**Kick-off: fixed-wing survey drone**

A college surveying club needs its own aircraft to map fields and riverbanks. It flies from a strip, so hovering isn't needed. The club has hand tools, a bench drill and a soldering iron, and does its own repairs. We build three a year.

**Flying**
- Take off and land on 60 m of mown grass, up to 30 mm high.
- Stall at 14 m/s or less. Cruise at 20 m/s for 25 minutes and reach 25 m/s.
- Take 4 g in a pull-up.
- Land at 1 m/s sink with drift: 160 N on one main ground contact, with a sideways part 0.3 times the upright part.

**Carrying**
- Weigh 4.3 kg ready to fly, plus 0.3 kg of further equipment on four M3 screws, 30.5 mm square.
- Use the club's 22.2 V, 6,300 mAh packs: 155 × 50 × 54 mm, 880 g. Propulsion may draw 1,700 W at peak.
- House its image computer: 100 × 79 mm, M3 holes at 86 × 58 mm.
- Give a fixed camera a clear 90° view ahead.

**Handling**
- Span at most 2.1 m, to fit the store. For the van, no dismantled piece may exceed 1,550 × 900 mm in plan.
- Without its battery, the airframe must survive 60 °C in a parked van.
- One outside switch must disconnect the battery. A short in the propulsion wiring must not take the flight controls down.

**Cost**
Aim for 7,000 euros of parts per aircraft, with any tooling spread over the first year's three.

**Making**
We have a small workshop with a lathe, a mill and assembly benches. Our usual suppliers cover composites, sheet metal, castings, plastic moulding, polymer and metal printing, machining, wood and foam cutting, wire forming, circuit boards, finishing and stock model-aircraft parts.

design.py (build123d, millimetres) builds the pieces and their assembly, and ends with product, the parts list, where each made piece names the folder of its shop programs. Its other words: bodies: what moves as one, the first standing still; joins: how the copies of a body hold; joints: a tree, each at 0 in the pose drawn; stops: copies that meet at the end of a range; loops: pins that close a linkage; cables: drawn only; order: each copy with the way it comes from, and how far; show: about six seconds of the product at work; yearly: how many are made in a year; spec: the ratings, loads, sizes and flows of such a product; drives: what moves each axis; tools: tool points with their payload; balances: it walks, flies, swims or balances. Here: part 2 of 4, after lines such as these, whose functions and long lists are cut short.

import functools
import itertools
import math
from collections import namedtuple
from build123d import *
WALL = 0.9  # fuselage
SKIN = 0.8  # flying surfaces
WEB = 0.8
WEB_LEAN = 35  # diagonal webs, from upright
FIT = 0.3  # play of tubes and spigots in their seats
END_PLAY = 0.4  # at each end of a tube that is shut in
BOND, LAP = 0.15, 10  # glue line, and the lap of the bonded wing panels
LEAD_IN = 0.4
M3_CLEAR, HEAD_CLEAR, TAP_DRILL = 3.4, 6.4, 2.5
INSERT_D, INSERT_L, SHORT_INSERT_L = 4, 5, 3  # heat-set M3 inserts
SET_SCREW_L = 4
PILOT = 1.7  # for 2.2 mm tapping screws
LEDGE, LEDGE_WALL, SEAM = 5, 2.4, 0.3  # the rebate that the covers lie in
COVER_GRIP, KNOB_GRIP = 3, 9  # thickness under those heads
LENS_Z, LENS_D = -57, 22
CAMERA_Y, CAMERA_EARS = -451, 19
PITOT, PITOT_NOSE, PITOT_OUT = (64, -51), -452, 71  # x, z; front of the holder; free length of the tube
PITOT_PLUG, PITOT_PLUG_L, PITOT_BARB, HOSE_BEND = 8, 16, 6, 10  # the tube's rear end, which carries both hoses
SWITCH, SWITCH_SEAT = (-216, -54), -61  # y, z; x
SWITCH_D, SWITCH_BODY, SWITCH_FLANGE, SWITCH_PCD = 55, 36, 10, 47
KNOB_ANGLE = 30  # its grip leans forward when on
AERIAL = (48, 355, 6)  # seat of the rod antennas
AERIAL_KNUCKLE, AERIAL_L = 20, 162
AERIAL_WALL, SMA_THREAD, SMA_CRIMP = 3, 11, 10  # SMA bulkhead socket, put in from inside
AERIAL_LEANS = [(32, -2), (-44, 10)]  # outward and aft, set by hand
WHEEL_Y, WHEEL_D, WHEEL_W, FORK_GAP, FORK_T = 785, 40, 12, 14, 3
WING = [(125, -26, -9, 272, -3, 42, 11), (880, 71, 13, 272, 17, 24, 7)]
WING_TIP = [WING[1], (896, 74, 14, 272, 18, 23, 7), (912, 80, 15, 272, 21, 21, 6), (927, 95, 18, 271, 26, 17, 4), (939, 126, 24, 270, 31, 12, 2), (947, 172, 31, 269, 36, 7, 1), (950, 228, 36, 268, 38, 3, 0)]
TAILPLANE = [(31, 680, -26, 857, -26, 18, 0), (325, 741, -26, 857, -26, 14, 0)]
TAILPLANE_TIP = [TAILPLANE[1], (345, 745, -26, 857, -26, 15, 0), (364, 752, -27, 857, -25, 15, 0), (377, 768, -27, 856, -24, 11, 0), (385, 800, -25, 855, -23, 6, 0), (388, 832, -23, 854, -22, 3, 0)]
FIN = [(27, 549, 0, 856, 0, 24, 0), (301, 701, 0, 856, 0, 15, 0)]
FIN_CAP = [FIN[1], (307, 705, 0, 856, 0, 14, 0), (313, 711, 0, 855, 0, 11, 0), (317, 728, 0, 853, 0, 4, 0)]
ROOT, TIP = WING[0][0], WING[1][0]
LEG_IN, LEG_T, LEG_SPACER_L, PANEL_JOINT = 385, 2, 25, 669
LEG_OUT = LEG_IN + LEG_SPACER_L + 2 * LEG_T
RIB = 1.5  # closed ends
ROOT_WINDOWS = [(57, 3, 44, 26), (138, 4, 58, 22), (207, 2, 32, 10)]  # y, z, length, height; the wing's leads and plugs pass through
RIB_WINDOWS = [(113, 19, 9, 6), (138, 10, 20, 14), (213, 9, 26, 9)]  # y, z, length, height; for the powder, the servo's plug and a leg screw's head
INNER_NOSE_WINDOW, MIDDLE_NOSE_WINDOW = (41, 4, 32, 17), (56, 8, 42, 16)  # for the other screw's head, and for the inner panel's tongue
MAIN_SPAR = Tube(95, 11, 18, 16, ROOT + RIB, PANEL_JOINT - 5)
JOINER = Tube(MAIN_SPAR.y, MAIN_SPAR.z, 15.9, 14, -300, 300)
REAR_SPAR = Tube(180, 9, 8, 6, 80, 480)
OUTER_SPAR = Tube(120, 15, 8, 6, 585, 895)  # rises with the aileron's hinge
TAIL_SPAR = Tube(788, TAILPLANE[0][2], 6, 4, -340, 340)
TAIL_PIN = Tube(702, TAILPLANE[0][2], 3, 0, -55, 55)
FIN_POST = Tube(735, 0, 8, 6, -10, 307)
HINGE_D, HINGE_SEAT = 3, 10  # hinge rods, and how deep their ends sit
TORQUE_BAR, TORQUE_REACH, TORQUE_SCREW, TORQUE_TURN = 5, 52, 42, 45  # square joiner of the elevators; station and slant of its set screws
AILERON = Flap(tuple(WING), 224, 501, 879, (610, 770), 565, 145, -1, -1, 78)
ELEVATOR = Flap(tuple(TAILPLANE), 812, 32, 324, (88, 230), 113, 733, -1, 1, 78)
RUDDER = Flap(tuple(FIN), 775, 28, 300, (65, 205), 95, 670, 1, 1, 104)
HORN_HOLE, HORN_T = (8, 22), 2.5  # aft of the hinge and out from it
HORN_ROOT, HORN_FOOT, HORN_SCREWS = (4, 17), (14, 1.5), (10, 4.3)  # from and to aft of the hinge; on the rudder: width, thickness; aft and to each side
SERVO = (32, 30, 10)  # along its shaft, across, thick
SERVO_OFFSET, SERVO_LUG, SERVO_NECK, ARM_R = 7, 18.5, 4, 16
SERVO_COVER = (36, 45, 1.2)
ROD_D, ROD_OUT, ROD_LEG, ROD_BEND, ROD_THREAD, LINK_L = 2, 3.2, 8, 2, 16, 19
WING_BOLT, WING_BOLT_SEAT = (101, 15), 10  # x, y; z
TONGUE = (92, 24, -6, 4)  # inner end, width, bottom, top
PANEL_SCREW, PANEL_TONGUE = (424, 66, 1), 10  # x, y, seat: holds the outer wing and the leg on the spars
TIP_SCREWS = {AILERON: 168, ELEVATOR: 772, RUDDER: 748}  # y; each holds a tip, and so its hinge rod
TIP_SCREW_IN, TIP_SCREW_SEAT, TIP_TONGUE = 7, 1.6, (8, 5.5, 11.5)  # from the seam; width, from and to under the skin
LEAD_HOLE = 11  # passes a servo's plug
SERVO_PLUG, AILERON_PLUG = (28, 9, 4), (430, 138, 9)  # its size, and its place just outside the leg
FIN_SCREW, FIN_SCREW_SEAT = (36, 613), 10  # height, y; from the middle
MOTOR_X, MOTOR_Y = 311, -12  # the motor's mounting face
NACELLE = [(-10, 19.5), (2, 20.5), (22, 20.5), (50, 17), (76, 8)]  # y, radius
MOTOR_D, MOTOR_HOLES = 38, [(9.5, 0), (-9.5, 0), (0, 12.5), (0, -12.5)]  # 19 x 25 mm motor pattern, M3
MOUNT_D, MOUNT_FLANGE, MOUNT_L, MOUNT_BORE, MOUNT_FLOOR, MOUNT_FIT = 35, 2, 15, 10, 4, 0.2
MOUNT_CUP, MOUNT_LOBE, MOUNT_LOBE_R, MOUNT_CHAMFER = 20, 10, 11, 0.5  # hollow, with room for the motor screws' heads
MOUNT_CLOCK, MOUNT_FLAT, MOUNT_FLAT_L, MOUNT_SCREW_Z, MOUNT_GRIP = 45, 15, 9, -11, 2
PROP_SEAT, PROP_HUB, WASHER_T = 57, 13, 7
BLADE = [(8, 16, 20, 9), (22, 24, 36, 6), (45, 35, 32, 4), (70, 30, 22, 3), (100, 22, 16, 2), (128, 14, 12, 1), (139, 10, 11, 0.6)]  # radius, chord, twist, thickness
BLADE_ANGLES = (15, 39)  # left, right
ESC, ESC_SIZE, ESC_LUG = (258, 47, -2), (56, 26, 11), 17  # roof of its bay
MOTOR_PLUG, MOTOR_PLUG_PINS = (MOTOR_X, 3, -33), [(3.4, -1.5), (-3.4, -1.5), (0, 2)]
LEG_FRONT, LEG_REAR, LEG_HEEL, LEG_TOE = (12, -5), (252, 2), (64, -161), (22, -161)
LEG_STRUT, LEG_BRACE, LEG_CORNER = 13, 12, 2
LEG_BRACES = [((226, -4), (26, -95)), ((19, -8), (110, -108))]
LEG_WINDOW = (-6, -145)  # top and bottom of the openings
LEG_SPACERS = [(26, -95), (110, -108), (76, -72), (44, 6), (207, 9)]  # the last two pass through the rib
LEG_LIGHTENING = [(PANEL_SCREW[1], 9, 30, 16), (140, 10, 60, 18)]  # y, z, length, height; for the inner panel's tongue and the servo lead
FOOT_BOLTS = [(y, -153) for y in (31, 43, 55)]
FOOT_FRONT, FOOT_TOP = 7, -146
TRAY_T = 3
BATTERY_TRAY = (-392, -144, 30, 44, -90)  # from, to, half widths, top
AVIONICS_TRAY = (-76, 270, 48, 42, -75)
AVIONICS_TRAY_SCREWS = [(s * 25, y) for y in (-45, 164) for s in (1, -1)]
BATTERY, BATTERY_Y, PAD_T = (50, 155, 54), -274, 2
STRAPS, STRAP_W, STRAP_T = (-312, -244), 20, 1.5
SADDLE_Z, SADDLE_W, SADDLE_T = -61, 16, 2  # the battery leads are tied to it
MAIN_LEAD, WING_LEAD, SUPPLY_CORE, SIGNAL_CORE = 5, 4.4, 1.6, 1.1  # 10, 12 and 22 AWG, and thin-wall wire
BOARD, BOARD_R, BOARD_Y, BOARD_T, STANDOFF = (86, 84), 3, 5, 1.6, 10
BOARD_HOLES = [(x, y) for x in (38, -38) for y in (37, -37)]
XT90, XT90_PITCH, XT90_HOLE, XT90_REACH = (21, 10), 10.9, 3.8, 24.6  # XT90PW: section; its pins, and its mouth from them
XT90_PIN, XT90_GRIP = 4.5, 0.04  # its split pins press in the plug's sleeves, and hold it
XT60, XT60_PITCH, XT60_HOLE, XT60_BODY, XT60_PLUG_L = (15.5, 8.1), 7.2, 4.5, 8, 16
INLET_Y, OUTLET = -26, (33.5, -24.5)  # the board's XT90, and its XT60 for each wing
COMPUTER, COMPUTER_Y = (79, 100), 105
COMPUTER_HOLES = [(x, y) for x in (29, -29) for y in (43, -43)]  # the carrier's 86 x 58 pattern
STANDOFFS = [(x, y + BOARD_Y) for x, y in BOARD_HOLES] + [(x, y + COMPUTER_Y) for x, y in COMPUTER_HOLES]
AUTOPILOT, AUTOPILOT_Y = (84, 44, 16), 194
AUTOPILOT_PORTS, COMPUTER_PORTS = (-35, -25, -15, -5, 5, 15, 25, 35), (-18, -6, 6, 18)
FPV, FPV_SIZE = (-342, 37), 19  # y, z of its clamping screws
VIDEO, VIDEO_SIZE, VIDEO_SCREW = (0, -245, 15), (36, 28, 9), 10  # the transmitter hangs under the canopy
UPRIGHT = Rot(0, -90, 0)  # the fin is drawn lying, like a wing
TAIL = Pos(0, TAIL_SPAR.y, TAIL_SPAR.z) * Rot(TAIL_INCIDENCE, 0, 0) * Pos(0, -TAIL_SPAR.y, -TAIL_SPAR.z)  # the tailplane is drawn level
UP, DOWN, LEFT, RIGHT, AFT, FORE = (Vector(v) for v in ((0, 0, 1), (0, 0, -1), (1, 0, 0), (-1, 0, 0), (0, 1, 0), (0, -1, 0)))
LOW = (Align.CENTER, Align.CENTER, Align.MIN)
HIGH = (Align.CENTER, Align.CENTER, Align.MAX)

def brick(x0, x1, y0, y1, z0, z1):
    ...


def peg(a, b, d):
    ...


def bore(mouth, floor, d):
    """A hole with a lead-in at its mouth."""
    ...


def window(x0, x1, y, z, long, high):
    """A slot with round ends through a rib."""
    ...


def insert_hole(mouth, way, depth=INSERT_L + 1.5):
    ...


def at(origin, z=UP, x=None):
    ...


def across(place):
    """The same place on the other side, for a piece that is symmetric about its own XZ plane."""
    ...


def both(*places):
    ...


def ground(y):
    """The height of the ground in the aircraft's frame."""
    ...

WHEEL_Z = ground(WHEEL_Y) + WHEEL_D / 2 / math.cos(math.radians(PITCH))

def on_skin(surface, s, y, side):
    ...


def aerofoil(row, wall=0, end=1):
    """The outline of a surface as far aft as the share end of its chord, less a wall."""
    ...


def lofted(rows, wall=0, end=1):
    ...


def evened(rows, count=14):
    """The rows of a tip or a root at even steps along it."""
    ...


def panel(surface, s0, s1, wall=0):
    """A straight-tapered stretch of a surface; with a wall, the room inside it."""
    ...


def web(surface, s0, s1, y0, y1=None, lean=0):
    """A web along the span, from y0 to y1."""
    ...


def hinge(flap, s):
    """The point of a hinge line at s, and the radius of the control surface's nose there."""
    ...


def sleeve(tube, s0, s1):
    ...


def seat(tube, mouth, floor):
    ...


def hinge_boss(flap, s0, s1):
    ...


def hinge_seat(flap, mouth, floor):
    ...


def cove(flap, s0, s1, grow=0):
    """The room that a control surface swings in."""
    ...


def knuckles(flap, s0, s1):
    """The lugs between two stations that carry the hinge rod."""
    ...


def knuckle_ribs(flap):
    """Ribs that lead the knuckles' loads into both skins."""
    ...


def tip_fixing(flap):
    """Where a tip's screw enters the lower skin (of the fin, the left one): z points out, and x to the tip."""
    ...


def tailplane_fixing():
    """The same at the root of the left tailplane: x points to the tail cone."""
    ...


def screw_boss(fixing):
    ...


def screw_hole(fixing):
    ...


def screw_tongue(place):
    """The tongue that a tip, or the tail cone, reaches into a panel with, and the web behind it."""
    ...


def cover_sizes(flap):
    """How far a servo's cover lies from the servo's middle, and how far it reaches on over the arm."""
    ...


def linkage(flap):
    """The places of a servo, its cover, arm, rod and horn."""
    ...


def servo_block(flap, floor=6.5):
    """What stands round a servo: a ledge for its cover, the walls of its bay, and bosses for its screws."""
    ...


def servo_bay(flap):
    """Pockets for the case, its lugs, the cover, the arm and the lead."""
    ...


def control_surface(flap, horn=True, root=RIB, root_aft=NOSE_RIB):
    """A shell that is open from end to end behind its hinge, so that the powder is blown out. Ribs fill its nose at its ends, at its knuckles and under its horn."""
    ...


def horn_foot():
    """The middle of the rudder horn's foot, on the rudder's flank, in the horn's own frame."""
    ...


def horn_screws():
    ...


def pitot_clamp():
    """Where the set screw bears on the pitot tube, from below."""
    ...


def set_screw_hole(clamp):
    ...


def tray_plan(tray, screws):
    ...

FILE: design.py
def make_avionics_tray():
    with BuildPart() as tray:
        with BuildSketch():
            add(tray_plan(AVIONICS_TRAY, AVIONICS_TRAY_SCREWS))
            with Locations(*STANDOFFS):
                Circle(M3_CLEAR / 2, mode=Mode.SUBTRACT)
            with Locations((0, BOARD_Y), (0, COMPUTER_Y)):
                RectangleRounded(56, 76, 8, mode=Mode.SUBTRACT)  # air reaches the boards from below
            with Locations((0, AVIONICS_TRAY[0] + 15), (0, AUTOPILOT_Y)):
                RectangleRounded(56, 18, 6, mode=Mode.SUBTRACT)
        extrude(amount=TRAY_T)
    return tray.part


def make_battery_pad():
    with BuildPart() as pad:
        with BuildSketch():
            RectangleRounded(BATTERY[0] - 4, BATTERY[1] - 10, 5)
        extrude(amount=PAD_T)
    return pad.part


def make_autopilot_pad():
    with BuildPart() as pad:
        with BuildSketch():
            RectangleRounded(AUTOPILOT[0] - 8, AUTOPILOT[1] - 6, 5)
        extrude(amount=PAD_T)
    return pad.part


def make_power_board():
    with BuildPart() as board:
        with BuildSketch():
            RectangleRounded(*BOARD, BOARD_R)
            with Locations(*BOARD_HOLES):
                Circle(1.6, mode=Mode.SUBTRACT)
            with Locations((0, INLET_Y)):
                with GridLocations(XT90_PITCH, 0, 2, 1):
                    Circle(XT90_HOLE / 2, mode=Mode.SUBTRACT)
            with Locations(OUTLET, (-OUTLET[0], OUTLET[1])):
                with GridLocations(0, XT60_PITCH, 1, 2):
                    Circle(XT60_HOLE / 2, mode=Mode.SUBTRACT)
        extrude(amount=BOARD_T)
    return board.part


# Wing


def nacelle(wall=0):
    rows = [(y, r - wall) for y, r in (NACELLE[1:] if wall else NACELLE)]
    curve = Edge.make_spline([Vector(MOTOR_X, y, r) for y, r in rows])
    rest = Wire.make_polygon([curve @ 1, (MOTOR_X, rows[-1][0], 0), (MOTOR_X, rows[0][0], 0), curve @ 0], close=False)
    return Solid.revolve(Face(Wire([curve, *rest.edges()])), 360, Axis((MOTOR_X, 0, 0), AFT)).rotate(Axis((MOTOR_X, 0, 0), AFT), 60)


def mount_pads():
    """In the motor mount's frame: the pads for its flats in the nacelle's bore, with a lead-in."""
    with BuildPart() as pads:
        with BuildSketch(Plane.XY.offset(MOUNT_FLAT_L - MOUNT_L - END_PLAY)):
            Circle(MOUNT_D)
            Rectangle(2 * MOUNT_FLAT + MOUNT_FIT, 2 * MOUNT_FLAT + MOUNT_FIT, rotation=MOUNT_CLOCK, mode=Mode.SUBTRACT)
        extrude(amount=-MOUNT_L)
        chamfer(pads.faces().sort_by(Axis.Z)[-1].inner_wires()[0].edges(), 2 * LEAD_IN)
    return pads.part


@functools.cache
def make_left_inner_panel():
    bolt_y = WING_BOLT[1]
    tongue_x, tongue_w, tongue_low, tongue_top = TONGUE
    front, mount_end = NACELLE[0][0], MOTOR_Y + MOUNT_L
    esc, motor = Pos(ESC), at((MOTOR_X, MOTOR_Y, 0), FORE, LEFT)
    long, wide = ESC_SIZE[0] / 2, ESC_SIZE[1] / 2
    link_x, link_y, link_z = PANEL_SCREW[0], PANEL_SCREW[1], PANEL_SCREW[2] + COVER_GRIP
    room = panel(WING, ROOT + RIB, LEG_IN - WEB, SKIN) + nacelle(1.3)
    room -= [
        *(web(WING, ROOT, LEG_IN, y, lean=lean) for y, lean in ((MAIN_SPAR.y, 0), (120, WEB_LEAN), (REAR_SPAR.y, 0))),
        sleeve(MAIN_SPAR, ROOT, LEG_IN + 2), sleeve(REAR_SPAR, ROOT, LEG_IN + 2),
        peg((MOTOR_X, front, 0), (MOTOR_X, mount_end + 1.5, 0), 2 * NACELLE[1][1] + 2),
        esc * brick(-long - 5.2, long + 23.2, -ESC_LUG - 5.2, ESC_LUG + 5.2, -30, 1.2),
        *(esc * peg((0, k * ESC_LUG, 0), (0, k * ESC_LUG, 6.8), 5.5) for k in (1, -1)),
        *(brick(ROOT, ROOT + 16, bolt_y + k * 8 - 0.6, bolt_y + k * 8 + 0.6, -40, 40) for k in (1, -1)),
        brick(LEG_IN - 16, LEG_IN + 2, link_y - 0.8, link_y + 0.8, -40, 40),
    ]
    with BuildPart() as wing:
        add(panel(WING, ROOT, LEG_IN))
        add(nacelle())
        add(room, mode=Mode.SUBTRACT)
        with BuildSketch(Plane.XY.offset(tongue_low)) as tongue:  # takes the wing bolt
            with Locations(((tongue_x + ROOT) / 2, bolt_y)):
                Rectangle(ROOT - tongue_x, tongue_w)
            chamfer(tongue.vertices().group_by(Axis.X)[0], 3)
            with Locations(WING_BOLT):
                Circle(M3_CLEAR / 2, mode=Mode.SUBTRACT)
        extrude(amount=tongue_top - tongue_low)
        with BuildSketch(Plane.YZ.offset(LEG_IN - 8)):  # reaches through the leg to the outer wing's screw
            with Locations((link_y, link_z + PANEL_TONGUE / 2)):
                RectangleRounded(PANEL_TONGUE, PANEL_TONGUE, 1)
        extrude(amount=link_x + 6 - LEG_IN + 8)
        chamfer(wing.faces().sort_by(Axis.X)[-1].edges(), 0.8)
        add(insert_hole((link_x, link_y, link_z), UP), mode=Mode.SUBTRACT)
        add([window(LEG_IN - WEB - 0.5, LEG_IN + 1, *sizes) for sizes in (INNER_NOSE_WINDOW, *RIB_WINDOWS)], mode=Mode.SUBTRACT)
        add([seat(MAIN_SPAR, LEG_IN, MAIN_SPAR.start), seat(JOINER, ROOT, MAIN_SPAR.start + 1), seat(REAR_SPAR, LEG_IN, ROOT - 1)], mode=Mode.SUBTRACT)  # the main spar stops on the root rib
        add(bore((MOTOR_X, front, 0), (MOTOR_X, mount_end + 0.5, 0), MOUNT_D + MOUNT_FIT) - motor * mount_pads(), mode=Mode.SUBTRACT)
        add(peg((MOTOR_X, 0, 0), (MOTOR_X, mount_end + 4, 0), 2 * MOUNT_FLAT - 2), mode=Mode.SUBTRACT)
        add([motor * (peg(mouth, mouth + out * 8, M3_CLEAR) + peg(mouth + out * MOUNT_GRIP, mouth + out * 8, HEAD_CLEAR)) for mouth, out in mount_taps()], mode=Mode.SUBTRACT)
        add([
            *(window(ROOT - 1, ROOT + RIB + 0.5, *sizes) for sizes in ROOT_WINDOWS),
            esc * brick(-long - 4, long + 22, -ESC_LUG - 4, ESC_LUG + 4, -30, 0), esc * brick(-long - 7, -long, -wide, wide, -10.5, -1),
            *(esc * peg((0, k * ESC_LUG, -1), (0, k * ESC_LUG, 5.6), PILOT) for k in (1, -1)),
        ], mode=Mode.SUBTRACT)  # the motor controller's bay, and the ways by which its leads and plugs come out with it
    return wing.part


@functools.cache
def make_left_leg_rib():
    inner, outer, middle = LEG_IN + LEG_T, LEG_OUT - LEG_T, (LEG_IN + LEG_OUT) / 2
    holes = [(tube.y, tube.z, tube.d + FIT) for tube in (MAIN_SPAR, REAR_SPAR)] + [(y, z, 6 + FIT) for y, z in LEG_SPACERS[3:]]
    room = panel(WING, LEG_IN - 1, LEG_OUT + 1, SKIN) - [brick(middle - 0.6, middle + 0.6, 0, 300, -30, 50), *(peg((inner, y, z), (outer, y, z), d + 3) for y, z, d in holes)]
    with BuildPart() as rib:
        add(panel(WING, LEG_IN, LEG_OUT))
        add(room, mode=Mode.SUBTRACT)
        add([bore((outer, y, z), (inner - 1, y, z), d) for y, z, d in holes], mode=Mode.SUBTRACT)
        add([window(inner, outer, *sizes) for sizes in LEG_LIGHTENING], mode=Mode.SUBTRACT)
        for x, way in ((inner, -1), (outer, 1)):
            extrude(Plane.YZ.offset(x) * leg_outline(SEAM), way * (LEG_T + 1), dir=LEFT, mode=Mode.SUBTRACT)  # rebates for the plates
    return rib.part


@functools.cache
def make_left_middle_panel():
    """Its outer end is a spigot of the wing's own section, which clocks the outer panel and is bonded into it."""
    start, end, cut, (link_x, link_y, link_seat) = LEG_OUT, PANEL_JOINT, AILERON.start - 1, PANEL_SCREW
    spigot, throat = (panel(WING, end - 2 - past, end + LAP + past, wall) - cove(AILERON, end - 5, end + LAP + 2, wall) for wall, past in ((SKIN + BOND, 0), (2 * SKIN + BOND, 1)))
    room = panel(WING, start + WEB, end - 1.5, SKIN) - cove(AILERON, cut - 1.2, end + 2, SKIN) + throat
    room -= [
        *(web(WING, start, end - 3, y) for y in (MAIN_SPAR.y, REAR_SPAR.y)), web(WING, start, link_x + 10, link_y - 8), web(WING, start, AILERON.link - 43, 117, lean=WEB_LEAN),
        sleeve(MAIN_SPAR, start - 2, MAIN_SPAR.end + 1), sleeve(REAR_SPAR, start - 2, REAR_SPAR.end + 3),
        sleeve(OUTER_SPAR, OUTER_SPAR.start - 3, end + LAP), web(WING, OUTER_SPAR.start, end + LAP - 3, OUTER_SPAR.y),
        hinge_boss(AILERON, cut - HINGE_SEAT - 2, cut), servo_block(AILERON), *knuckle_ribs(AILERON),
        brick(link_x - 5, link_x + 5, link_y - 8, link_y + 5, -30, link_seat + COVER_GRIP),
    ]
    with BuildPart() as wing:
        add(panel(WING, start, end))
        add(cove(AILERON, cut, end + 1), mode=Mode.SUBTRACT)
        add(spigot)
        add(room, mode=Mode.SUBTRACT)
        add(knuckles(AILERON, start, end))
        add([
            seat(MAIN_SPAR, start, MAIN_SPAR.end + 1.2), seat(REAR_SPAR, start, REAR_SPAR.end + END_PLAY),
            seat(OUTER_SPAR, end + LAP + 0.1, OUTER_SPAR.start), hinge_seat(AILERON, cut + 0.1, cut - HINGE_SEAT - 0.5),
        ], mode=Mode.SUBTRACT)
        add(servo_bay(AILERON), mode=Mode.SUBTRACT)
        add([window(start - 1, start + WEB + 0.5, *sizes) for sizes in (MIDDLE_NOSE_WINDOW, *RIB_WINDOWS)], mode=Mode.SUBTRACT)
        add([peg((link_x, link_y, -30), (link_x, link_y, z), d) for d, z in ((M3_CLEAR, link_seat + COVER_GRIP + 1), (HEAD_CLEAR, link_seat))], mode=Mode.SUBTRACT)
    return wing.part


@functools.cache
def make_left_outer_panel():
    start, webs, end = PANEL_JOINT, PANEL_JOINT + LAP + 4, TIP
    room = panel(WING, start - 1, end + 1, SKIN) - cove(AILERON, start - 2, end + 2, SKIN)
    room -= [web(WING, webs, end, OUTER_SPAR.y), web(WING, webs, end, 88, 98, -WEB_LEAN), web(WING, webs, end, 150, lean=WEB_LEAN), web(WING, webs, end, 184, lean=-WEB_LEAN), sleeve(OUTER_SPAR, webs - 3.5, end + 2)]
    room -= [*knuckle_ribs(AILERON), screw_boss(tip_fixing(AILERON))]
    with BuildPart() as wing:
        add(panel(WING, start, end))
        add(cove(AILERON, start - 1, end + 1), mode=Mode.SUBTRACT)
        add(room, mode=Mode.SUBTRACT)
        add(knuckles(AILERON, start, end))
        add([seat(OUTER_SPAR, webs - 3.6, end + 1), *screw_hole(tip_fixing(AILERON))], mode=Mode.SUBTRACT)
    return wing.part


def tip(rows, reach, spar, flap, drains):
    """A hollow tip that takes the ends of a spar and a hinge rod, and comes off with one screw."""
    start, rows, (tongue, backing) = rows[0][0], evened(rows), screw_tongue(tip_fixing(flap))
    room = Solid.make_loft([aerofoil((s, y + 1.5, *rest), WALL, 0.9) for s, y, *rest in rows if s < reach], ruled=True)
    room -= [
        brick(start - 1, start + 1.2, 0, 900, -60, 60), hinge_boss(flap, start, start + HINGE_SEAT + 2),
        sleeve(spar, start, spar.end + 3), brick(start, spar.end + 3, spar.y - WEB, spar.y + WEB, -60, 60), backing,
    ]
    with BuildPart() as end:
        add(lofted(rows))
        add(room, mode=Mode.SUBTRACT)
        add(tongue)
        add([seat(spar, start - 0.2, spar.end + END_PLAY), hinge_seat(flap, start - 0.1, start + HINGE_SEAT + 0.5)], mode=Mode.SUBTRACT)
        add([peg(on_skin(flap.surface, start - 1, y, 0), on_skin(flap.surface, start + 3, y, 0), d) for y, d in drains], mode=Mode.SUBTRACT)
    return end.part


@functools.cache
def make_left_wing_tip():
    return tip(WING_TIP, 936, OUTER_SPAR, AILERON, [(100, 12), (142, 14), (192, 10)])


@functools.cache
def make_left_aileron():
    return control_surface(AILERON)


def make_right_inner_panel():
    return mirror(make_left_inner_panel(), Plane.YZ)


def make_right_leg_rib():
    return mirror(make_left_leg_rib(), Plane.YZ)


def make_right_middle_panel():
    return mirror(make_left_middle_panel(), Plane.YZ)


def make_right_outer_panel():
    return mirror(make_left_outer_panel(), Plane.YZ)


def make_right_wing_tip():
    return mirror(make_left_wing_tip(), Plane.YZ)


def make_right_aileron():
    return mirror(make_left_aileron(), Plane.YZ)


def make_motor_mount():
    """A turned cup that plugs into the nacelle. The motor stands on z = 0."""
    with BuildPart() as mount:
        Cylinder(MOTOR_D / 2, MOUNT_FLANGE, align=HIGH)
        Cylinder(MOUNT_D / 2, MOUNT_L, align=HIGH)
        chamfer(mount.edges().sort_by(Axis.Z)[0], MOUNT_CHAMFER)
        Hole(MOUNT_BORE / 2)
        with Locations(*MOTOR_HOLES):
            Hole(M3_CLEAR / 2)
        with BuildSketch(Plane.XY.offset(-MOUNT_L)):
            Circle(MOUNT_CUP / 2)
            with PolarLocations(MOUNT_LOBE_R, 4):
                Circle(MOUNT_LOBE / 2)
        extrude(amount=MOUNT_L - MOUNT_FLOOR, mode=Mode.SUBTRACT)
        with BuildSketch(Plane.XY.offset(-MOUNT_L)):  # flats for the nacelle's pads
            Circle(MOUNT_D)
            Rectangle(2 * MOUNT_FLAT, 2 * MOUNT_FLAT, rotation=MOUNT_CLOCK, mode=Mode.SUBTRACT)
        extrude(amount=MOUNT_FLAT_L, mode=Mode.SUBTRACT)
        add([peg(mouth, UP * MOUNT_SCREW_Z, 3) for mouth, _ in mount_taps()], mode=Mode.SUBTRACT)
    return mount.part


def mount_taps():
    """Mouth and outward direction of the four tapped holes in the mount's side."""
    ways = [Vector(1, 0, 0).rotate(Axis.Z, MOUNT_CLOCK + 90 * k) for k in range(4)]
    return [(way * MOUNT_FLAT + UP * MOUNT_SCREW_Z, way) for way in ways]


# Legs


def leg_outline(grow=0):
    """The plate from outside; its head lies inside the wing."""
    head = [on_skin(WING, LEG_IN, y, 1) + DOWN * 2.4 for y in (246, 205, 165, 125, 85, 55, 34)]
    with BuildSketch() as outline:
        Polygon(LEG_FRONT, LEG_TOE, LEG_HEEL, LEG_REAR, *[(round(p.Y), round(p.Z)) for p in head], (19, 4), align=None)
        fillet(outline.vertices().group_by(Axis.Y)[0], 4)
        if grow:
            offset(amount=grow, kind=Kind.INTERSECTION)
    return outline.sketch


def make_leg_plate():
    def bar(a, b, width):
        a, b = Vector(a), Vector(b)
        way = (b - a).normalized()
        side = UP.cross(way) * (width / 2)
        return [(p.X, p.Y) for p in (a - way * 30 - side, b + way * 30 - side, b + way * 30 + side, a - way * 30 + side)]

    with BuildSketch() as windows:
        add(leg_outline())
        with Locations((130, sum(LEG_WINDOW) / 2)):
            Rectangle(300, LEG_WINDOW[0] - LEG_WINDOW[1], mode=Mode.INTERSECT)
        for a, b in ((LEG_FRONT, LEG_TOE), (LEG_HEEL, LEG_REAR)):
            Polygon(*bar(a, b, 2 * LEG_STRUT), align=None, mode=Mode.SUBTRACT)
        for a, b in LEG_BRACES:
            Polygon(*bar(a, b, LEG_BRACE), align=None, mode=Mode.SUBTRACT)
        fillet(windows.vertices(), LEG_CORNER)
    with BuildPart() as plate:
        with BuildSketch():
            add(leg_outline())
            add(windows.sketch, mode=Mode.SUBTRACT)
            for y, z, d in leg_holes():
                with Locations((y, z)):
                    Circle(d / 2, mode=Mode.SUBTRACT)
            for y, z, long, high in LEG_LIGHTENING:
                with Locations((y, z)):
                    SlotOverall(long, high, mode=Mode.SUBTRACT)
        extrude(amount=LEG_T)
    return plate.part


def leg_holes():
    return [(y, z, M3_CLEAR) for y, z in LEG_SPACERS + FOOT_BOLTS] + [(tube.y, tube.z, tube.d + 0.2) for tube in (MAIN_SPAR, REAR_SPAR)]


def make_foot():
    """A skid whose sole lies flat on the ground. It is symmetric about its own YZ plane."""
    heel, toe, width = LEG_HEEL[0] - 2, FOOT_FRONT + 14, LEG_OUT - LEG_IN
    with BuildPart() as foot:
        with BuildSketch(Plane.YZ) as side:
            Polygon((FOOT_FRONT, FOOT_TOP), (FOOT_FRONT, ground(toe) + 9), (toe, ground(toe)), (heel, ground(heel)), (heel, FOOT_TOP), align=None)
            fillet(side.vertices().group_by(Axis.X)[0].sort_by(Axis.Y)[0], 10)
            with Locations(*FOOT_BOLTS):
                Circle(M3_CLEAR / 2, mode=Mode.SUBTRACT)
        extrude(amount=width / 2, both=True)
        add([brick(k * (width / 2 - LEG_T), k * width, FOOT_FRONT - 1, heel + 1, LEG_HEEL[1] - 0.2, 0) for k in (1, -1)], mode=Mode.SUBTRACT)
        with BuildSketch(Plane.YZ):  # pocket
            Polygon((FOOT_FRONT + 2.5, FOOT_TOP), (FOOT_FRONT + 2.5, ground(toe) + 12), (toe + 1, ground(toe) + 3.5), (heel - 2, ground(heel) + 3), (heel - 2, FOOT_TOP), align=None)
        extrude(amount=width / 2 - LEG_T - 2.2, both=True, mode=Mode.SUBTRACT)
        with BuildSketch(Plane.YZ):  # the bolts clamp through these sleeves
            with Locations(*FOOT_BOLTS):
                Circle(3.2)
                Circle(M3_CLEAR / 2, mode=Mode.SUBTRACT)
        extrude(amount=width / 2 - LEG_T, both=True)
    return foot.part


# Tail


def tailplane(with_servo):
    start, end = TAILPLANE[0][0], TAILPLANE[1][0]
    lead, (wide, near, far) = linkage(ELEVATOR)["lead"].position, TIP_TONGUE
    room = panel(TAILPLANE, start + 1.5, end + 1, SKIN) - cove(ELEVATOR, start - 2, end + 2, SKIN)
    room -= [web(TAILPLANE, start, end, TAIL_SPAR.y), sleeve(TAIL_SPAR, start, end + 2), brick(start, TAIL_PIN.end + 3, TAIL_PIN.y - 3, TAIL_PIN.y + 3, -60, 0), *[servo_block(ELEVATOR, 14)] * with_servo]
    room -= [*knuckle_ribs(ELEVATOR), screw_boss(tip_fixing(ELEVATOR)), screw_boss(tailplane_fixing())]
    with BuildPart() as half:
        add(panel(TAILPLANE, start, end))
        add(cove(ELEVATOR, start - 1, end + 1), mode=Mode.SUBTRACT)
        add(room, mode=Mode.SUBTRACT)
        add(knuckles(ELEVATOR, start, end))
        add([seat(TAIL_SPAR, start, end + 1), seat(TAIL_PIN, start, TAIL_PIN.end + END_PLAY), peg((start - 1, lead.Y, TAIL_SPAR.z), (start + 3, lead.Y, TAIL_SPAR.z), LEAD_HOLE), *screw_hole(tip_fixing(ELEVATOR))], mode=Mode.SUBTRACT)
        add([tailplane_fixing() * brick(0, TIP_SCREW_IN + 1, -wide / 2 - SEAM, wide / 2 + SEAM, -far - SEAM, -near), *screw_hole(tailplane_fixing())], mode=Mode.SUBTRACT)  # takes the tail cone's tongue
        if with_servo:
            add(servo_bay(ELEVATOR), mode=Mode.SUBTRACT)
    return half.part


def make_left_tailplane():
    return tailplane(False)


def make_right_tailplane():
    return mirror(tailplane(True), Plane.YZ)


@functools.cache
def make_left_tailplane_tip():
    return tip(TAILPLANE_TIP, 375, TAIL_SPAR, ELEVATOR, [(758, 7), (800, 6)])


def make_right_tailplane_tip():
    return mirror(make_left_tailplane_tip(), Plane.YZ)


def joiner_place():
    """The middle of the elevators' joiner: z runs to the left, and the flat for the set screws looks along x."""
    return at(hinge(ELEVATOR, 0)[0], LEFT, AFT.rotate(Axis.X, -TORQUE_TURN))


def elevator_clamp():
    """Where the left set screw bears on that flat."""
    return joiner_place() * at((TORQUE_BAR / 2, 0, TORQUE_SCREW), (1, 0, 0), (0, 0, 1))


def elevator(with_horn):
    """A set screw presses the joiner against the far wall of the square socket, so both halves lie in line without play."""
    half = TORQUE_BAR / 2
    with BuildPart() as surface:
        add(control_surface(ELEVATOR, with_horn, TORQUE_REACH + 2 - ELEVATOR.start, 10))
        with BuildSketch(Plane(joiner_place())):
            with Locations((FIT / 2, 0)):
                Rectangle(2 * half + FIT, 2 * half + FIT)
        extrude(amount=TORQUE_REACH + 0.5, mode=Mode.SUBTRACT)
        add(set_screw_hole(elevator_clamp()), mode=Mode.SUBTRACT)
    return surface.part


def make_left_elevator():
    return elevator(False)


def make_right_elevator():
    return mirror(elevator(True), Plane.YZ)

def make_fin():
    start, end, (screw_s, screw_y) = FIN[0][0], FIN[1][0], FIN_SCREW
    lead = linkage(RUDDER)["lead"].position
    room = panel(FIN, start + 1.5, end + 1, SKIN) - cove(RUDDER, start - 2, end + 2, SKIN)
    room -= [
        web(FIN, start, end, FIN_POST.y), web(FIN, start, end, 630, 719), sleeve(FIN_POST, start, end + 2), servo_block(RUDDER, 12), *knuckle_ribs(RUDDER), screw_boss(tip_fixing(RUDDER)),
        brick(start, start + 19, screw_y - 10, screw_y + 10, -5, 5), peg((screw_s, screw_y, -20), (screw_s, screw_y, 20), 10),
    ]
    with BuildPart() as fin:
        add(panel(FIN, start, end))
        add(cove(RUDDER, start - 1, end + 1), mode=Mode.SUBTRACT)
        add(room, mode=Mode.SUBTRACT)
        add(knuckles(RUDDER, start, end))
        add([
            seat(FIN_POST, start, end + 1), brick(start - 1, start + 17, screw_y - 8.3, screw_y + 8.3, -3.2, 3.2),
            peg((start - 1, lead.Y, 0), (start + 3, lead.Y, 0), 12), peg((start - 1, screw_y - 28, 0), (start + 3, screw_y - 28, 0), 10),
        ], mode=Mode.SUBTRACT)
        add([
            peg((screw_s, screw_y, -20), (screw_s, screw_y, 20), M3_CLEAR), peg((screw_s, screw_y, FIN_SCREW_SEAT), (screw_s, screw_y, 20), HEAD_CLEAR),
            peg((screw_s, screw_y, -20), (screw_s, screw_y, INSERT_L - FIN_SCREW_SEAT), INSERT_D),
        ], mode=Mode.SUBTRACT)
        add([*servo_bay(RUDDER), *screw_hole(tip_fixing(RUDDER))], mode=Mode.SUBTRACT)
    return fin.part


def make_fin_cap():
    start, pin, (tongue, _) = FIN_CAP[0][0], RUDDER.y, screw_tongue(tip_fixing(RUDDER))
    room = (lofted(FIN_CAP, 1, 0.85) & brick(start + 1.2, start + 11, TIP_SCREWS[RUDDER] + 6, 900, -20, 20)) - hinge_boss(RUDDER, start, start + 12)
    with BuildPart() as cap:
        add(lofted(FIN_CAP))
        add(room, mode=Mode.SUBTRACT)
        add(tongue)
        add([peg((start - 1, y, 0), (start + 2, y, 0), 6) for y in (pin - 13, pin + 18)], mode=Mode.SUBTRACT)  # let the powder out
        add([seat(FIN_POST, start, FIN_POST.end + 0.5), hinge_seat(RUDDER, start, start + HINGE_SEAT + 0.5)], mode=Mode.SUBTRACT)
    return cap.part


def make_rudder():
    with BuildPart() as rudder:
        add(control_surface(RUDDER))
        add([linkage(RUDDER)["horn"] * place * peg((0, 0, 0), (0, 0, -7.2), PILOT) for place in horn_screws()], mode=Mode.SUBTRACT)
    return rudder.part


# Control links


def servo_cover(depth, lip):
    long, wide, thick = SERVO_COVER
    with BuildPart() as cover:
        with BuildSketch(Plane.XY.offset(depth)):
            with Locations((lip / 2, 0)):
                RectangleRounded(long + lip, wide, 1)
        extrude(amount=-thick)
        with BuildSketch(Plane.XY.offset(1)):  # posts that press on the servo's lugs
            with GridLocations(0, 2 * SERVO_LUG, 1, 2):
                Rectangle(8, 6.4)
        extrude(amount=depth - thick - 1)
        with Locations((0, SERVO_LUG, depth), (0, -SERVO_LUG, depth)):
            CounterBoreHole(1.2, 2.25, 2)
    return cover.part


def make_servo_cover():
    return servo_cover(*cover_sizes(AILERON))


def make_fin_servo_cover():
    return servo_cover(*cover_sizes(RUDDER))


def make_horn():
    aft, out = HORN_HOLE
    with BuildPart() as horn:
        with BuildSketch(Plane.XZ):
            Polygon((HORN_ROOT[0], -2), (HORN_ROOT[1], -2), (HORN_ROOT[1], 8), (aft + 4, out), (aft - 4, out), align=None)
            with Locations(HORN_HOLE):
                Circle(4)
                Circle(1.1, mode=Mode.SUBTRACT)
        extrude(amount=HORN_T / 2, both=True)
    return horn.part


def make_rudder_horn():
    """The same horn on a foot, which two screws hold."""
    with BuildPart() as horn:
        add(make_horn())
        with BuildSketch(Plane(horn_foot())):
            RectangleRounded(HORN_ROOT[1] - HORN_ROOT[0] - 2, HORN_FOOT[0], 2)
            with GridLocations(0, 2 * HORN_SCREWS[1], 1, 2):
                Circle(1.2, mode=Mode.SUBTRACT)
        extrude(amount=HORN_FOOT[1])
    return horn.part


def pushrod(length):
    """Threaded at one end and bent down at the other, where it passes through the servo arm."""
    with BuildPart() as rod:
        with BuildLine(Plane.XZ):
            FilletPolyline((0, -ROD_LEG), (0, 0), (length, 0), radius=ROD_BEND)
        with BuildSketch(Plane.XY.offset(-ROD_LEG)):
            Circle(ROD_D / 2)
        sweep()
    return rod.part


def make_short_pushrod():
    return pushrod(AILERON.rod)


def make_long_pushrod():
    return pushrod(RUDDER.rod)


# Bought: fasteners


def screw(d, length, head, high, domed=True):
    """A screw with a hexagon socket; its head bears on z = 0."""
    with BuildPart() as part:
        with BuildSketch(Plane.XZ):
            with BuildLine():
                Polyline((0, high), (0, -length), (0.38 * d, -length), (d / 2, 0.12 * d - length), (d / 2, 0), (head / 2, 0), (head / 2, (0.15 if domed else 0.9) * high))
                if domed:
                    RadiusArc((head / 2, 0.15 * high), (0.24 * head, high), -0.55 * head)
                else:
                    Line((head / 2, 0.9 * high), (0.45 * head, high))
                Line(((0.24 if domed else 0.45) * head, high), (0, high))
            make_face()
        revolve(axis=Axis.Z)
        with BuildSketch(Plane.XY.offset(high)):
            RegularPolygon(d / 3 if domed else d / 2.4, 6, major_radius=False)
        extrude(amount=-0.55 * high, mode=Mode.SUBTRACT)
    return part.part


def make_button_screw(length):
    return screw(3, length, 5.7, 1.65)


def make_cap_screw(length):
    return screw(3, length, 5.5, 3, domed=False)


def make_tapping_screw(length):
    return screw(2.2, length, 4.2, 1.8)


def make_camera_screw():
    return screw(2, 6, 4, 1.6)


def hexagon(flats, high, hole):
    with BuildPart() as part:
        with BuildSketch():
            RegularPolygon(flats / 2, 6, major_radius=False)
            Circle(hole / 2, mode=Mode.SUBTRACT)
        extrude(amount=high)
    return part.part


def make_lock_nut():
    with BuildPart() as nut:
        add(hexagon(5.5, 2.4, 3))
        Cylinder(2.6, 4, align=LOW)
        chamfer(nut.edges().sort_by(Axis.Z)[-1], 0.4)
        Hole(1.5)
    return nut.part


def make_rod_nut():
    return hexagon(4, 1.6, 2)


def make_link_lock_nut():
    with BuildPart() as nut:
        add(hexagon(4, 1.6, 2))
        Cylinder(1.9, 2.2, align=LOW)
        Hole(1)
    return nut.part


def make_standoff():
    return hexagon(5.5, STANDOFF, 3)


def bush(d, hole, length, align=LOW):
    with BuildPart() as part:
        Cylinder(d / 2, length, align=align)
        if hole:
            Hole(hole / 2)
    return part.part


def make_insert(length=INSERT_L):
    return bush(INSERT_D, 3, length, HIGH)


def make_set_screw():
    with BuildPart() as part:
        Cylinder(1.5, SET_SCREW_L, align=HIGH)
        chamfer(part.edges().sort_by(Axis.Z)[0], 0.35)
        with BuildSketch():
            RegularPolygon(0.75, 6, major_radius=False)
        extrude(amount=-1.5, mode=Mode.SUBTRACT)
    return part.part


def make_leg_spacer():
    return bush(6, 3, LEG_SPACER_L)


def make_keeper():
    return bush(5, ROD_D, 2.4)


def make_knob():
    with BuildPart() as knob:
        Cylinder(9.5, 8, align=LOW)
        chamfer(knob.edges().filter_by(GeomType.CIRCLE), 1)
        with PolarLocations(10.2, 16):
            Cylinder(1.2, 8, align=LOW, mode=Mode.SUBTRACT)
        Cylinder(1.5, KNOB_GRIP + INSERT_L, align=HIGH)
    return knob.part


# Bought: carbon tubes and rods, cut to length


def make_tube(tube):
    return bush(tube.d, tube.bore, tube.end - tube.start)


def hinge_rod_ends(flap):
    return (flap.knuckles[0] if flap is ELEVATOR else flap.start) - 1 - HINGE_SEAT, flap.end + 1 + HINGE_SEAT


def make_hinge_rod(flap):
    start, end = hinge_rod_ends(flap)
    return bush(HINGE_D, 0, end - start)


def make_torque_bar():
    with BuildPart() as bar:
        Box(TORQUE_BAR, TORQUE_BAR, 2 * TORQUE_REACH)
        chamfer(bar.edges().filter_by(Axis.Z, reverse=True), 0.8)
    return bar.part


# Bought: motors and propellers. The motor stands on its mounting face, with z forward


def make_motor_base():
    with BuildPart() as base:
        Cylinder(MOTOR_D / 2, 7, align=LOW)
        with Locations((0, 0, 4.5)):
            Cylinder(MOTOR_D / 2 - 2, 3, align=LOW, mode=Mode.SUBTRACT)
        with Locations((0, 0, 3.5)):
            with PolarLocations(MOTOR_D / 2, 18):
                Cylinder(1.7, 6, rotation=(0, 90, 0), mode=Mode.SUBTRACT)  # vents
        Cylinder(7, 34, align=LOW)
        Hole(4)
        for z in (0, 30):
            with Locations((0, 0, z)):
                Cylinder(5.5, 4, align=LOW, mode=Mode.SUBTRACT)  # bearing seats
        with Locations(*MOTOR_HOLES):
            Cylinder(1.5, 5, align=LOW, mode=Mode.SUBTRACT)
    return base.part


def make_motor_bearing():
    return bush(11, 5.1, 4)


def make_motor_stator():
    with BuildPart() as stator:
        with BuildSketch(Plane.XY.offset(11)):
            Circle(15.5)
            Circle(7, mode=Mode.SUBTRACT)
            with PolarLocations(13.5, 12):
                Rectangle(9, 1.2, mode=Mode.SUBTRACT)  # twelve wound teeth
        extrude(amount=22)
    return stator.part


def make_motor_can():
    with BuildPart() as can:
        with BuildSketch(Plane.XY.offset(7.5)):
            Circle(MOTOR_D / 2)
            Circle(MOTOR_D / 2 - 1.4, mode=Mode.SUBTRACT)
        extrude(amount=29)
        with BuildSketch(Plane.XY.offset(11)):
            with PolarLocations(16.9, 14):
                Rectangle(2, 5.5)  # magnets
        extrude(amount=22)
    return can.part


def make_motor_bell():
    with BuildPart() as bell:
        with BuildSketch(Plane.XZ):
            Polygon(
                (0, 0.5), (2.5, 0.5), (2.5, 34.5), (5, 34.5), (5, 41), (15, 38.5), (17, 36.5), (MOTOR_D / 2, 36.5), (MOTOR_D / 2, 39), (16.5, 41.5), (7, 44),
                (6, 46), (6, PROP_SEAT - 4), (9, PROP_SEAT - 3), (9, PROP_SEAT), (3, PROP_SEAT), (3, 88), (2.5, 88.5), (0, 88.5), align=None,
            )
        revolve(axis=Axis.Z)
        with BuildSketch(Plane.XY.offset(36)):
            with PolarLocations(12, 5):
                RectangleRounded(7.5, 10, 3)  # vents
        extrude(amount=10, mode=Mode.SUBTRACT)
    return bell.part


@functools.cache
def make_right_propeller():
    rows = []
    for r, chord, twist, thick in BLADE:
        y, z = chord * math.cos(math.radians(twist)), chord * math.sin(math.radians(twist))
        rows.append((r, 0.45 * y, PROP_HUB / 2 + 0.45 * z, -0.55 * y, PROP_HUB / 2 - 0.55 * z, thick, 0.03 * chord))
    blade = lofted(rows)
    with BuildPart() as propeller:
        Cylinder(12, PROP_HUB, align=LOW)
        with PolarLocations(0, 3):
            add(blade)
        Hole(3.05)
    return propeller.part


def make_left_propeller():
    return mirror(make_right_propeller(), Plane.XZ)


def make_propeller_washer():
    with BuildPart() as washer:
        Cylinder(10.5, WASHER_T, align=LOW)
        chamfer(washer.edges().sort_by(Axis.Z)[-1], 3, 2)
        Hole(3.1)
    return washer.part


def make_propeller_nut():
    with BuildPart() as nut:
        with BuildSketch(Plane.XZ):
            with BuildLine():
                Polyline((7.5, 8), (7.5, 0), (3, 0), (3, 14), (0, 14), (0, 31), (1.5, 31))
                RadiusArc((1.5, 31), (7.5, 8), 50)
            make_face()
        revolve(axis=Axis.Z)
        with Locations((0, 0, 18)):
            Cylinder(1.3, 20, rotation=(90, 0, 0), mode=Mode.SUBTRACT)  # for a tommy bar
    return nut.part


def make_motor_plug():
    with BuildPart() as plug:
        Box(13, 18, 11)
        fillet(plug.edges().filter_by(Axis.Y), 4)
        add([peg((x, k * 6, z), (x, k * 10, z), 3.2) for x, z in MOTOR_PLUG_PINS for k in (1, -1)], mode=Mode.SUBTRACT)
    return plug.part


def make_motor_controller():
    long, wide, thick = ESC_SIZE
    with BuildPart() as unit:
        Box(long, wide, thick, align=HIGH)
        with Locations((0, 0, -thick)):
            with GridLocations(0, 4, 1, 6):
                Box(long - 12, 2, 3, align=LOW, mode=Mode.SUBTRACT)  # fins
        with BuildSketch():
            SlotCenterToCenter(2 * ESC_LUG, 6, rotation=90)
            with GridLocations(0, 2 * ESC_LUG, 1, 2):
                Circle(1.2, mode=Mode.SUBTRACT)
        extrude(amount=-1.5)
    return unit.part


# Bought: servos and ball links


def make_servo_case():
    """Its shaft is z, and the arm turns in z = 0."""
    long, wide, thick = SERVO
    with BuildPart() as case:
        with Locations((SERVO_OFFSET, 0, -SERVO_NECK)):
            Box(wide, thick, long, align=HIGH)
        fillet(case.edges().filter_by(Axis.Z), 1.5)
        with BuildSketch(Plane.XZ):
            with Locations((SERVO_OFFSET, -SERVO_NECK - long / 2)):
                RectangleRounded(2 * SERVO_LUG + 6, 8, 2)
                with GridLocations(2 * SERVO_LUG, 0, 2, 1):
                    Circle(1.2, mode=Mode.SUBTRACT)
        extrude(amount=1, both=True)
        with Locations((0, 0, -SERVO_NECK)):
            Cylinder(2.55, 6, align=HIGH, mode=Mode.SUBTRACT)
    return case.part


def make_servo_arm():
    with BuildPart() as arm:
        with BuildSketch():
            Polygon((0, -3.5), (ARM_R, -2.5), (ARM_R, 2.5), (0, 3.5), align=None)
            Circle(3.8)
            with Locations((ARM_R, 0)):
                Circle(2.7)
                Circle(ROD_D / 2 + 0.05, mode=Mode.SUBTRACT)
        extrude(amount=1, both=True)
        Cylinder(3.8, SERVO_NECK - 0.1, align=HIGH)
        Cylinder(2.5, SERVO_NECK + 5.9, align=HIGH)  # splined output shaft
        Cylinder(2, 2.2, align=LOW)  # its screw
    return arm.part


def make_link_ball():
    with BuildPart() as ball:
        Sphere(2.4)
        Cylinder(1.3, ROD_OUT, align=HIGH)
        with Locations((0, 0, -ROD_OUT)):
            Cylinder(2.3, 1, align=LOW)
            Cylinder(1, HORN_T + 3, align=HIGH)
    return ball.part


def make_link_socket():
    with BuildPart() as socket:
        Cylinder(3.8, 3.4)
        add(peg((2, 0, 0), (LINK_L, 0, 0), 4.4))
        Sphere(2.45, mode=Mode.SUBTRACT)
        add(peg((5, 0, 0), (LINK_L, 0, 0), ROD_D), mode=Mode.SUBTRACT)
    return socket.part


# Bought: tail wheel


def make_wheel_hub():
    with BuildPart() as hub:
        Cylinder(WHEEL_D / 2 - 3, WHEEL_W)
        Cylinder(4.5, FORK_GAP - 0.6)
        Hole(2.1)
    return hub.part


def make_axle_sleeve():
    return bush(4, 3.1, FORK_GAP, Align.CENTER)


def make_tyre():
    with BuildPart() as tyre:
        Cylinder(WHEEL_D / 2, WHEEL_W)
        fillet(tyre.edges().filter_by(GeomType.CIRCLE), 2.5)
        Hole(WHEEL_D / 2 - 3)
    return tyre.part


# Bought: electrics


def make_switch_body():
    """Its flange bears on z = 0; two studs with ring terminals stand behind it."""
    with BuildPart() as body:
        Cylinder(SWITCH_D / 2, SWITCH_FLANGE, align=LOW)
        fillet(body.edges().sort_by(Axis.Z)[-1], 2)
        Cylinder(SWITCH_BODY / 2, 13, align=HIGH)
        with Locations((10, 0, -13), (-10, 0, -13)):
            Cylinder(3, 11, align=HIGH)
            add(hexagon(10, 8, 0.1).moved(Pos(0, 0, -8)))
            add(peg((0, 4, -5), (0, 13, -5), 6))
        with Locations((0, 0, SWITCH_FLANGE)):
            Cylinder(6.05, 12, align=HIGH, mode=Mode.SUBTRACT)
            with Locations((0, 0, -9)):
                Cylinder(8.1, 3, align=HIGH, mode=Mode.SUBTRACT)  # keeps the knob's collar
            with PolarLocations(SWITCH_PCD / 2, 3):
                CounterBoreHole(M3_CLEAR / 2, 3, 3)
        with BuildSketch(Plane.XZ):  # quarter-turn track of the knob's stop pin
            with Locations((12, SWITCH_FLANGE - 1.5)):
                Rectangle(4, 3)
        revolve(axis=Axis.Z, revolution_arc=90, mode=Mode.SUBTRACT)
        with Locations((12, 0, SWITCH_FLANGE), (0, 12, SWITCH_FLANGE)):
            Cylinder(1.55, 3, align=HIGH, mode=Mode.SUBTRACT)
    return body.part


def make_switch_knob():
    """A round skirt under a grip that narrows to a pointer."""
    with BuildPart() as knob:
        with BuildSketch(Plane.XZ):
            Polygon((19, 5), (20, 0.1), (6, 0.1), (6, -9.1), (8, -9.1), (8, -11.9), (0, -11.9), (0, 5), align=None)
        revolve(axis=Axis.Z)
        for z, long, wide, narrow in ((5, 18.5, 15, 8), (20, 16.5, 12.5, 6)):
            with BuildSketch(Plane.XY.offset(z).rotated((0, 0, -KNOB_ANGLE))) as grip:
                Polygon((long, -wide), (long, wide), (-long, narrow), (-long, -narrow), align=None)
                fillet(grip.vertices().group_by(Axis.X)[-1], 0.8 * wide)
                fillet(grip.vertices().group_by(Axis.X)[0], narrow)
        loft()
        fillet(knob.faces().sort_by(Axis.Z)[-1].edges(), 1.5)
        with Locations(Rot(0, 0, -KNOB_ANGLE) * Pos(-10, 0, 20)):
            Hole(1.6, 2)
        with Locations((12, 0, 0.2)):
            Cylinder(1.5, 2.7, align=HIGH)  # stop pin
    return knob.part


def unit(long, wide, high, radius, *sockets):
    """A cased unit standing on z = 0, with sockets (x, y, length, width) in its top."""
    with BuildPart() as case:
        with BuildSketch():
            RectangleRounded(long, wide, radius)
        extrude(amount=high)
        chamfer(case.edges().group_by(Axis.Z)[-1], 0.8)
        for x, y, a, b in sockets:
            with Locations((x, y, high)):
                Box(a, b, 3, align=HIGH, mode=Mode.SUBTRACT)
    return case.part


def make_battery():
    with BuildPart() as pack:
        Box(*BATTERY, align=LOW)
        fillet(pack.edges(), 4)
    return pack.part


def band(wide, high, thick, broad):
    """A closed band round something that stands on z = 0."""
    with BuildPart() as loop:
        with BuildSketch(Plane.XZ):
            with Locations((0, high / 2)):
                RectangleRounded(wide + 2 * thick, high + 2 * thick, thick + 0.1)
                Rectangle(wide, high, mode=Mode.SUBTRACT)
        extrude(amount=broad / 2, both=True)
    return loop.part


def make_strap():
    """It runs round the battery and through the tray."""
    return band(BATTERY[0], TRAY_T + PAD_T + BATTERY[2], STRAP_T, STRAP_W)


def make_cable_tie():
    with BuildPart() as tie:
        add(band(SADDLE_W, SADDLE_T + MAIN_LEAD, 1, 2.5))
        with Locations((0, 0, SADDLE_T + MAIN_LEAD + 0.5)):
            Box(4.5, 4.5, 3.5, align=LOW)
    return tie.part


def make_lead_plug(long, wide, high):
    """A keyed plug in its socket, both on their leads."""
    with BuildPart() as plug:
        Box(long, wide, high)
        chamfer(plug.edges().filter_by(Axis.X).group_by(Axis.Z)[-1], 0.8)
    return plug.part


def make_battery_socket():
    with BuildPart() as socket:
        Box(*XT90, 21, align=HIGH)
        chamfer(socket.edges().filter_by(Axis.Z).group_by(Axis.X)[-1], 2.5)
        Box(18.2, 7.2, 10, align=HIGH, mode=Mode.SUBTRACT)
        with Locations((0, 0, -10)), GridLocations(XT90_PITCH, 0, 2, 1):
            Cylinder((XT90_PIN + XT90_GRIP) / 2, 9, align=LOW)
    return socket.part


def make_battery_plug():
    with BuildPart() as plug:
        Box(*XT90, 16, align=LOW)
        chamfer(plug.edges().filter_by(Axis.Z).group_by(Axis.X)[-1], 2.5)
        Box(18.2, 7.2, 9.5, align=HIGH)
        with GridLocations(XT90_PITCH, 0, 2, 1):
            Cylinder(XT90_PIN / 2, 10, align=HIGH, mode=Mode.SUBTRACT)
    return plug.part


def make_board_socket():
    """The same socket, lying on the board, with its pins bent down."""
    with BuildPart() as socket:
        add(make_battery_socket())
        for x in (XT90_PITCH / 2, -XT90_PITCH / 2):
            add([peg((x, 0, -20), (x, 0, -XT90_REACH - 2), 4), peg((x, 0, -XT90_REACH), (x, -XT90[1] / 2 - BOARD_T - 1, -XT90_REACH), XT90_HOLE - 0.2)])
    return socket.part


def xt60_section(less=0):
    with BuildSketch() as section:
        Rectangle(XT60[0] - 2 * less, XT60[1] - 2 * less)
        chamfer(section.vertices().group_by(Axis.X)[-1], 2.5 - less / 2)
    return section.sketch


def make_wing_socket():
    """It stands on the board, at z = 0."""
    with BuildPart() as socket:
        extrude(xt60_section(), XT60_BODY)
        extrude(xt60_section(1), XT60_BODY + 7.5)
        with GridLocations(XT60_PITCH, 0, 2, 1):
            Cylinder(XT60_HOLE / 2 - 0.1, BOARD_T + 1.5, align=HIGH)
    return socket.part


def make_wing_plug():
    with BuildPart() as plug:
        extrude(xt60_section(), XT60_PLUG_L)
        extrude(xt60_section(1), 8, mode=Mode.SUBTRACT)
    return plug.part


def make_fuse():
    return unit(44, 20, 18, 3)


def make_video_transmitter():
    with BuildPart() as transmitter:
        add(unit(*VIDEO_SIZE, 3, (-10, 0, 5, 8), (0, 0, 4, 4), (10, 0, 5, 8)))
        with GridLocations(0, 2 * VIDEO_SCREW, 1, 2):
            Hole(1.2)
    return transmitter.part


def make_airspeed_sensor():
    return unit(22, 18, 10, 2, (-6, 0, 5, 8), (3, 0, 3, 3), (7.5, 0, 3, 3))


def make_autopilot():
    return unit(*AUTOPILOT, 4, *[(x, y, 7, 5) for x in AUTOPILOT_PORTS for y in (-13, 13)])


def make_receiver():
    return unit(24, 14, 6, 1, (-6, 0, 4, 4), (6, 0, 7, 5))


def make_radio():
    return unit(57, 30, 13, 2, (-10, -6, 10, 5))


def make_satellite_receiver():
    with BuildPart() as puck:
        Cylinder(23, 15, align=LOW)
        fillet(puck.edges().sort_by(Axis.Z)[-1], 5)
    return puck.part


def make_computer():
    with BuildPart() as computer:
        with BuildSketch():
            RectangleRounded(*COMPUTER, 3)
            with Locations(*COMPUTER_HOLES):
                Circle(1.6, mode=Mode.SUBTRACT)
        extrude(amount=BOARD_T)
        with Locations(*[(x, -41, 0) for x in COMPUTER_PORTS]):
            Box(11, 17, 15, align=LOW)  # sockets
        with Locations((0, 10, 0)):
            Box(50, 58, 20, align=LOW)  # module under its heat sink
        with Locations((0, 10, 9)):
            with GridLocations(4, 0, 12, 1):
                Box(2.4, 58, 11, align=LOW, mode=Mode.SUBTRACT)
        with BuildSketch(Plane.XY.offset(20)):  # fan
            with Locations((0, 10)):
                RectangleRounded(40, 40, 4)
                Circle(18, mode=Mode.SUBTRACT)
                Circle(7)
                with PolarLocations(12, 7):
                    Rectangle(14, 2.5, rotation=25)
        extrude(amount=7)
    return computer.part


def make_nose_camera():
    """Its ears bear on z = 0, and it looks along z."""
    with BuildPart() as camera:
        Box(28, 28, 16, align=HIGH)
        with BuildSketch():
            SlotCenterToCenter(2 * CAMERA_EARS, 7)
            with GridLocations(2 * CAMERA_EARS, 0, 2, 1):
                Circle(1.2, mode=Mode.SUBTRACT)
        extrude(amount=-2)
        with BuildSketch(Plane.XZ):
            Polygon((0, 0), (LENS_D / 2 - SEAM, 0), (LENS_D / 2 - SEAM, 17), (8, 17), (8, 24), (7, 25), (5.5, 25), (5, 23.5), (0, 24.5), align=None)
        revolve(axis=Axis.Z)
    return camera.part


def make_canopy_camera():
    """Its clamping screws lie on x, and it looks along z."""
    with BuildPart() as camera:
        with Locations((0, 0, 5)):
            Box(FPV_SIZE, FPV_SIZE, 18, align=HIGH)
        fillet(camera.edges().filter_by(Axis.Z), 2)
        with BuildSketch(Plane.XZ):
            Polygon((0, 5), (6, 5), (6, 8), (7, 8), (7, 14), (5, 14), (4.5, 12.5), (0, 13.5), align=None)
        revolve(axis=Axis.Z)
        add([peg((k * FPV_SIZE / 2, 0, 0), (k * 5, 0, 0), 2) for k in (1, -1)], mode=Mode.SUBTRACT)
    return camera.part


def make_pitot_tube():
    """Its collar bears on z = 0; two barbs stand behind its plug."""
    with BuildPart() as tube:
        Cylinder(2, PITOT_OUT, align=LOW)
        fillet(tube.edges().sort_by(Axis.Z)[-1], 1)
        Cylinder(5, 1.5, align=LOW)
        Cylinder(PITOT_PLUG / 2, PITOT_PLUG_L, align=HIGH)
        Hole(0.7)
        with Locations((1.8, 0, -PITOT_PLUG_L), (-1.8, 0, -PITOT_PLUG_L)):
            Cylinder(0.9, PITOT_BARB, align=HIGH)
    return tube.part


def bulkhead(shank, length):
    """An SMA socket whose hexagon bears on z = 0, with the antenna's sleeve on it."""
    with BuildPart() as socket:
        add(hexagon(8, 2.5, 0.1))
        Cylinder(3.175, shank, align=HIGH)
        Cylinder(3.3, length, align=LOW)
    return socket.part


def make_bulkhead_nut():
    return hexagon(8, 2, 6.35)


def make_mushroom_antenna():
    with BuildPart() as antenna:
        with Locations((0, 0, 24)):
            Cylinder(8, 14, align=LOW)
        chamfer(antenna.edges().filter_by(GeomType.CIRCLE), 1.5)
        with Locations((0, 0, 20)):
            Cone(2, 4, 4, align=LOW)
        Cylinder(2, 20, align=LOW)
        add(bulkhead(7, 12))
    return antenna.part


def make_antenna_socket():
    """An SMA socket on its lead; its hexagon bears on z = 0."""
    with BuildPart() as socket:
        add(hexagon(8, 2.5, 0.1).moved(Pos(0, 0, -2.5)))
        Cylinder(3.175, SMA_THREAD, align=LOW)
        Cylinder(2, SMA_CRIMP, align=HIGH)
    return socket.part


def make_antenna_base():
    """It screws onto the socket, and ends in the fork of the knuckle, whose pin lies along y."""
    with BuildPart() as base:
        with Locations((0, 0, 3)):
            Cylinder(5.5, AERIAL_KNUCKLE + 2, align=LOW)
        fillet(base.edges().sort_by(Axis.Z)[-1], 4)
        Cylinder(3.175, SMA_THREAD - AERIAL_WALL, align=LOW, mode=Mode.SUBTRACT)
        with Locations((0, 0, AERIAL_KNUCKLE)):
            Box(12, 4, 11, mode=Mode.SUBTRACT)
            Cylinder(1.25, 12, rotation=(90, 0, 0), mode=Mode.SUBTRACT)
    return base.part


def make_antenna_rod():
    with BuildPart() as rod:
        with BuildSketch(Plane.XZ):
            Polygon((0, 6.5), (5, 6.5), (6.5, 12), (6.5, 32), (5.3, 46), (4.3, AERIAL_L - 2), (2.8, AERIAL_L), (0, AERIAL_L), align=None)
        revolve(axis=Axis.Z)
        with BuildSketch(Plane.XZ):
            SlotCenterPoint((0, 5), (0, 0), 9)
        extrude(amount=2, both=True)
        Cylinder(1.25, 10.6, rotation=(90, 0, 0))
    return rod.part


def make_dipole():
    with BuildPart() as dipole:
        with Locations((0, -1, 0)):
            Box(8, 14, 8, align=LOW)
        fillet(dipole.edges().group_by(Axis.Z)[-1], 2)
        for y, z in ((-54, -3.5), (62, 2.5)):
            add(peg((0, 0, 5.5), (0, y, z), 2))
            add(peg((0, 0.85 * y, 0.85 * z + 0.8), (0, 1.02 * y, z), 3))
    return dipole.part


# Places of the copies, in the aircraft's frame. Of a pair, the left comes first.

HERE = [Location()]
LINKS = [  # left aileron, right aileron, elevator, rudder
    (AILERON, lambda place: place), (AILERON, across), (ELEVATOR, lambda place: TAIL * across(place)), (RUDDER, lambda place: UPRIGHT * place),
]
MOTORS = [at((k * MOTOR_X, MOTOR_Y, 0), FORE, LEFT) for k in (1, -1)]
MOUNT_SCREWS = [place * at(mouth, out) for place in MOTORS for mouth, out in mount_taps()]
ROTORS = [place * Rot(0, 0, angle) for place, angle in zip(MOTORS, BLADE_ANGLES)]
LEGS = [Pos(k * (LEG_IN + LEG_OUT) / 2, 0, 0) for k in (1, -1)]
LEG_HALF = (LEG_OUT - LEG_IN) / 2
WHEEL = at((0, WHEEL_Y, WHEEL_Z), LEFT)
ISOLATOR = at((SWITCH_SEAT, *SWITCH), RIGHT, UP)
BATTERY_DECK, AVIONICS_DECK = BATTERY_TRAY[4], AVIONICS_TRAY[4]
BOARD_Z = AVIONICS_DECK + STANDOFF
AERIALS = [Pos(k * AERIAL[0], *AERIAL[1:]) * Rot(-aft, 0, 0) * at((0, 0, 0), LEFT * k, UP) for k, (_, aft) in zip((1, -1), AERIAL_LEANS)]
TIP_FIXINGS = [*both(tip_fixing(AILERON)), *both(TAIL * tip_fixing(ELEVATOR)), UPRIGHT * tip_fixing(RUDDER)]
TAILPLANE_FIXINGS = both(TAIL * tailplane_fixing())
CLAMPS = [*both(TAIL * elevator_clamp()), pitot_clamp()]
HORN_FIXINGS = [UPRIGHT * linkage(RUDDER)["horn"] * place for place in horn_screws()]
INLET = at((0, BOARD_Y + INLET_Y - XT90_REACH, BOARD_Z + BOARD_T + XT90[1] / 2), FORE, LEFT)
OUTLETS = both(at((OUTLET[0], BOARD_Y + OUTLET[1], BOARD_Z + BOARD_T), UP, FORE))
TRANSMITTER = at(VIDEO, DOWN, LEFT)
SERVO_PLUGS = [  # at the joints of the outer wings, the right tailplane and the fin; x runs to the servo
    *both(Pos(AILERON_PLUG)), TAIL * at((-TAILPLANE[0][0] - 3, linkage(ELEVATOR)["lead"].position.Y, TAIL_SPAR.z), UP, RIGHT),
    at((0, linkage(RUDDER)["lead"].position.Y, FIN[0][0]), RIGHT, UP),
]
ESCS = both(Pos(ESC))
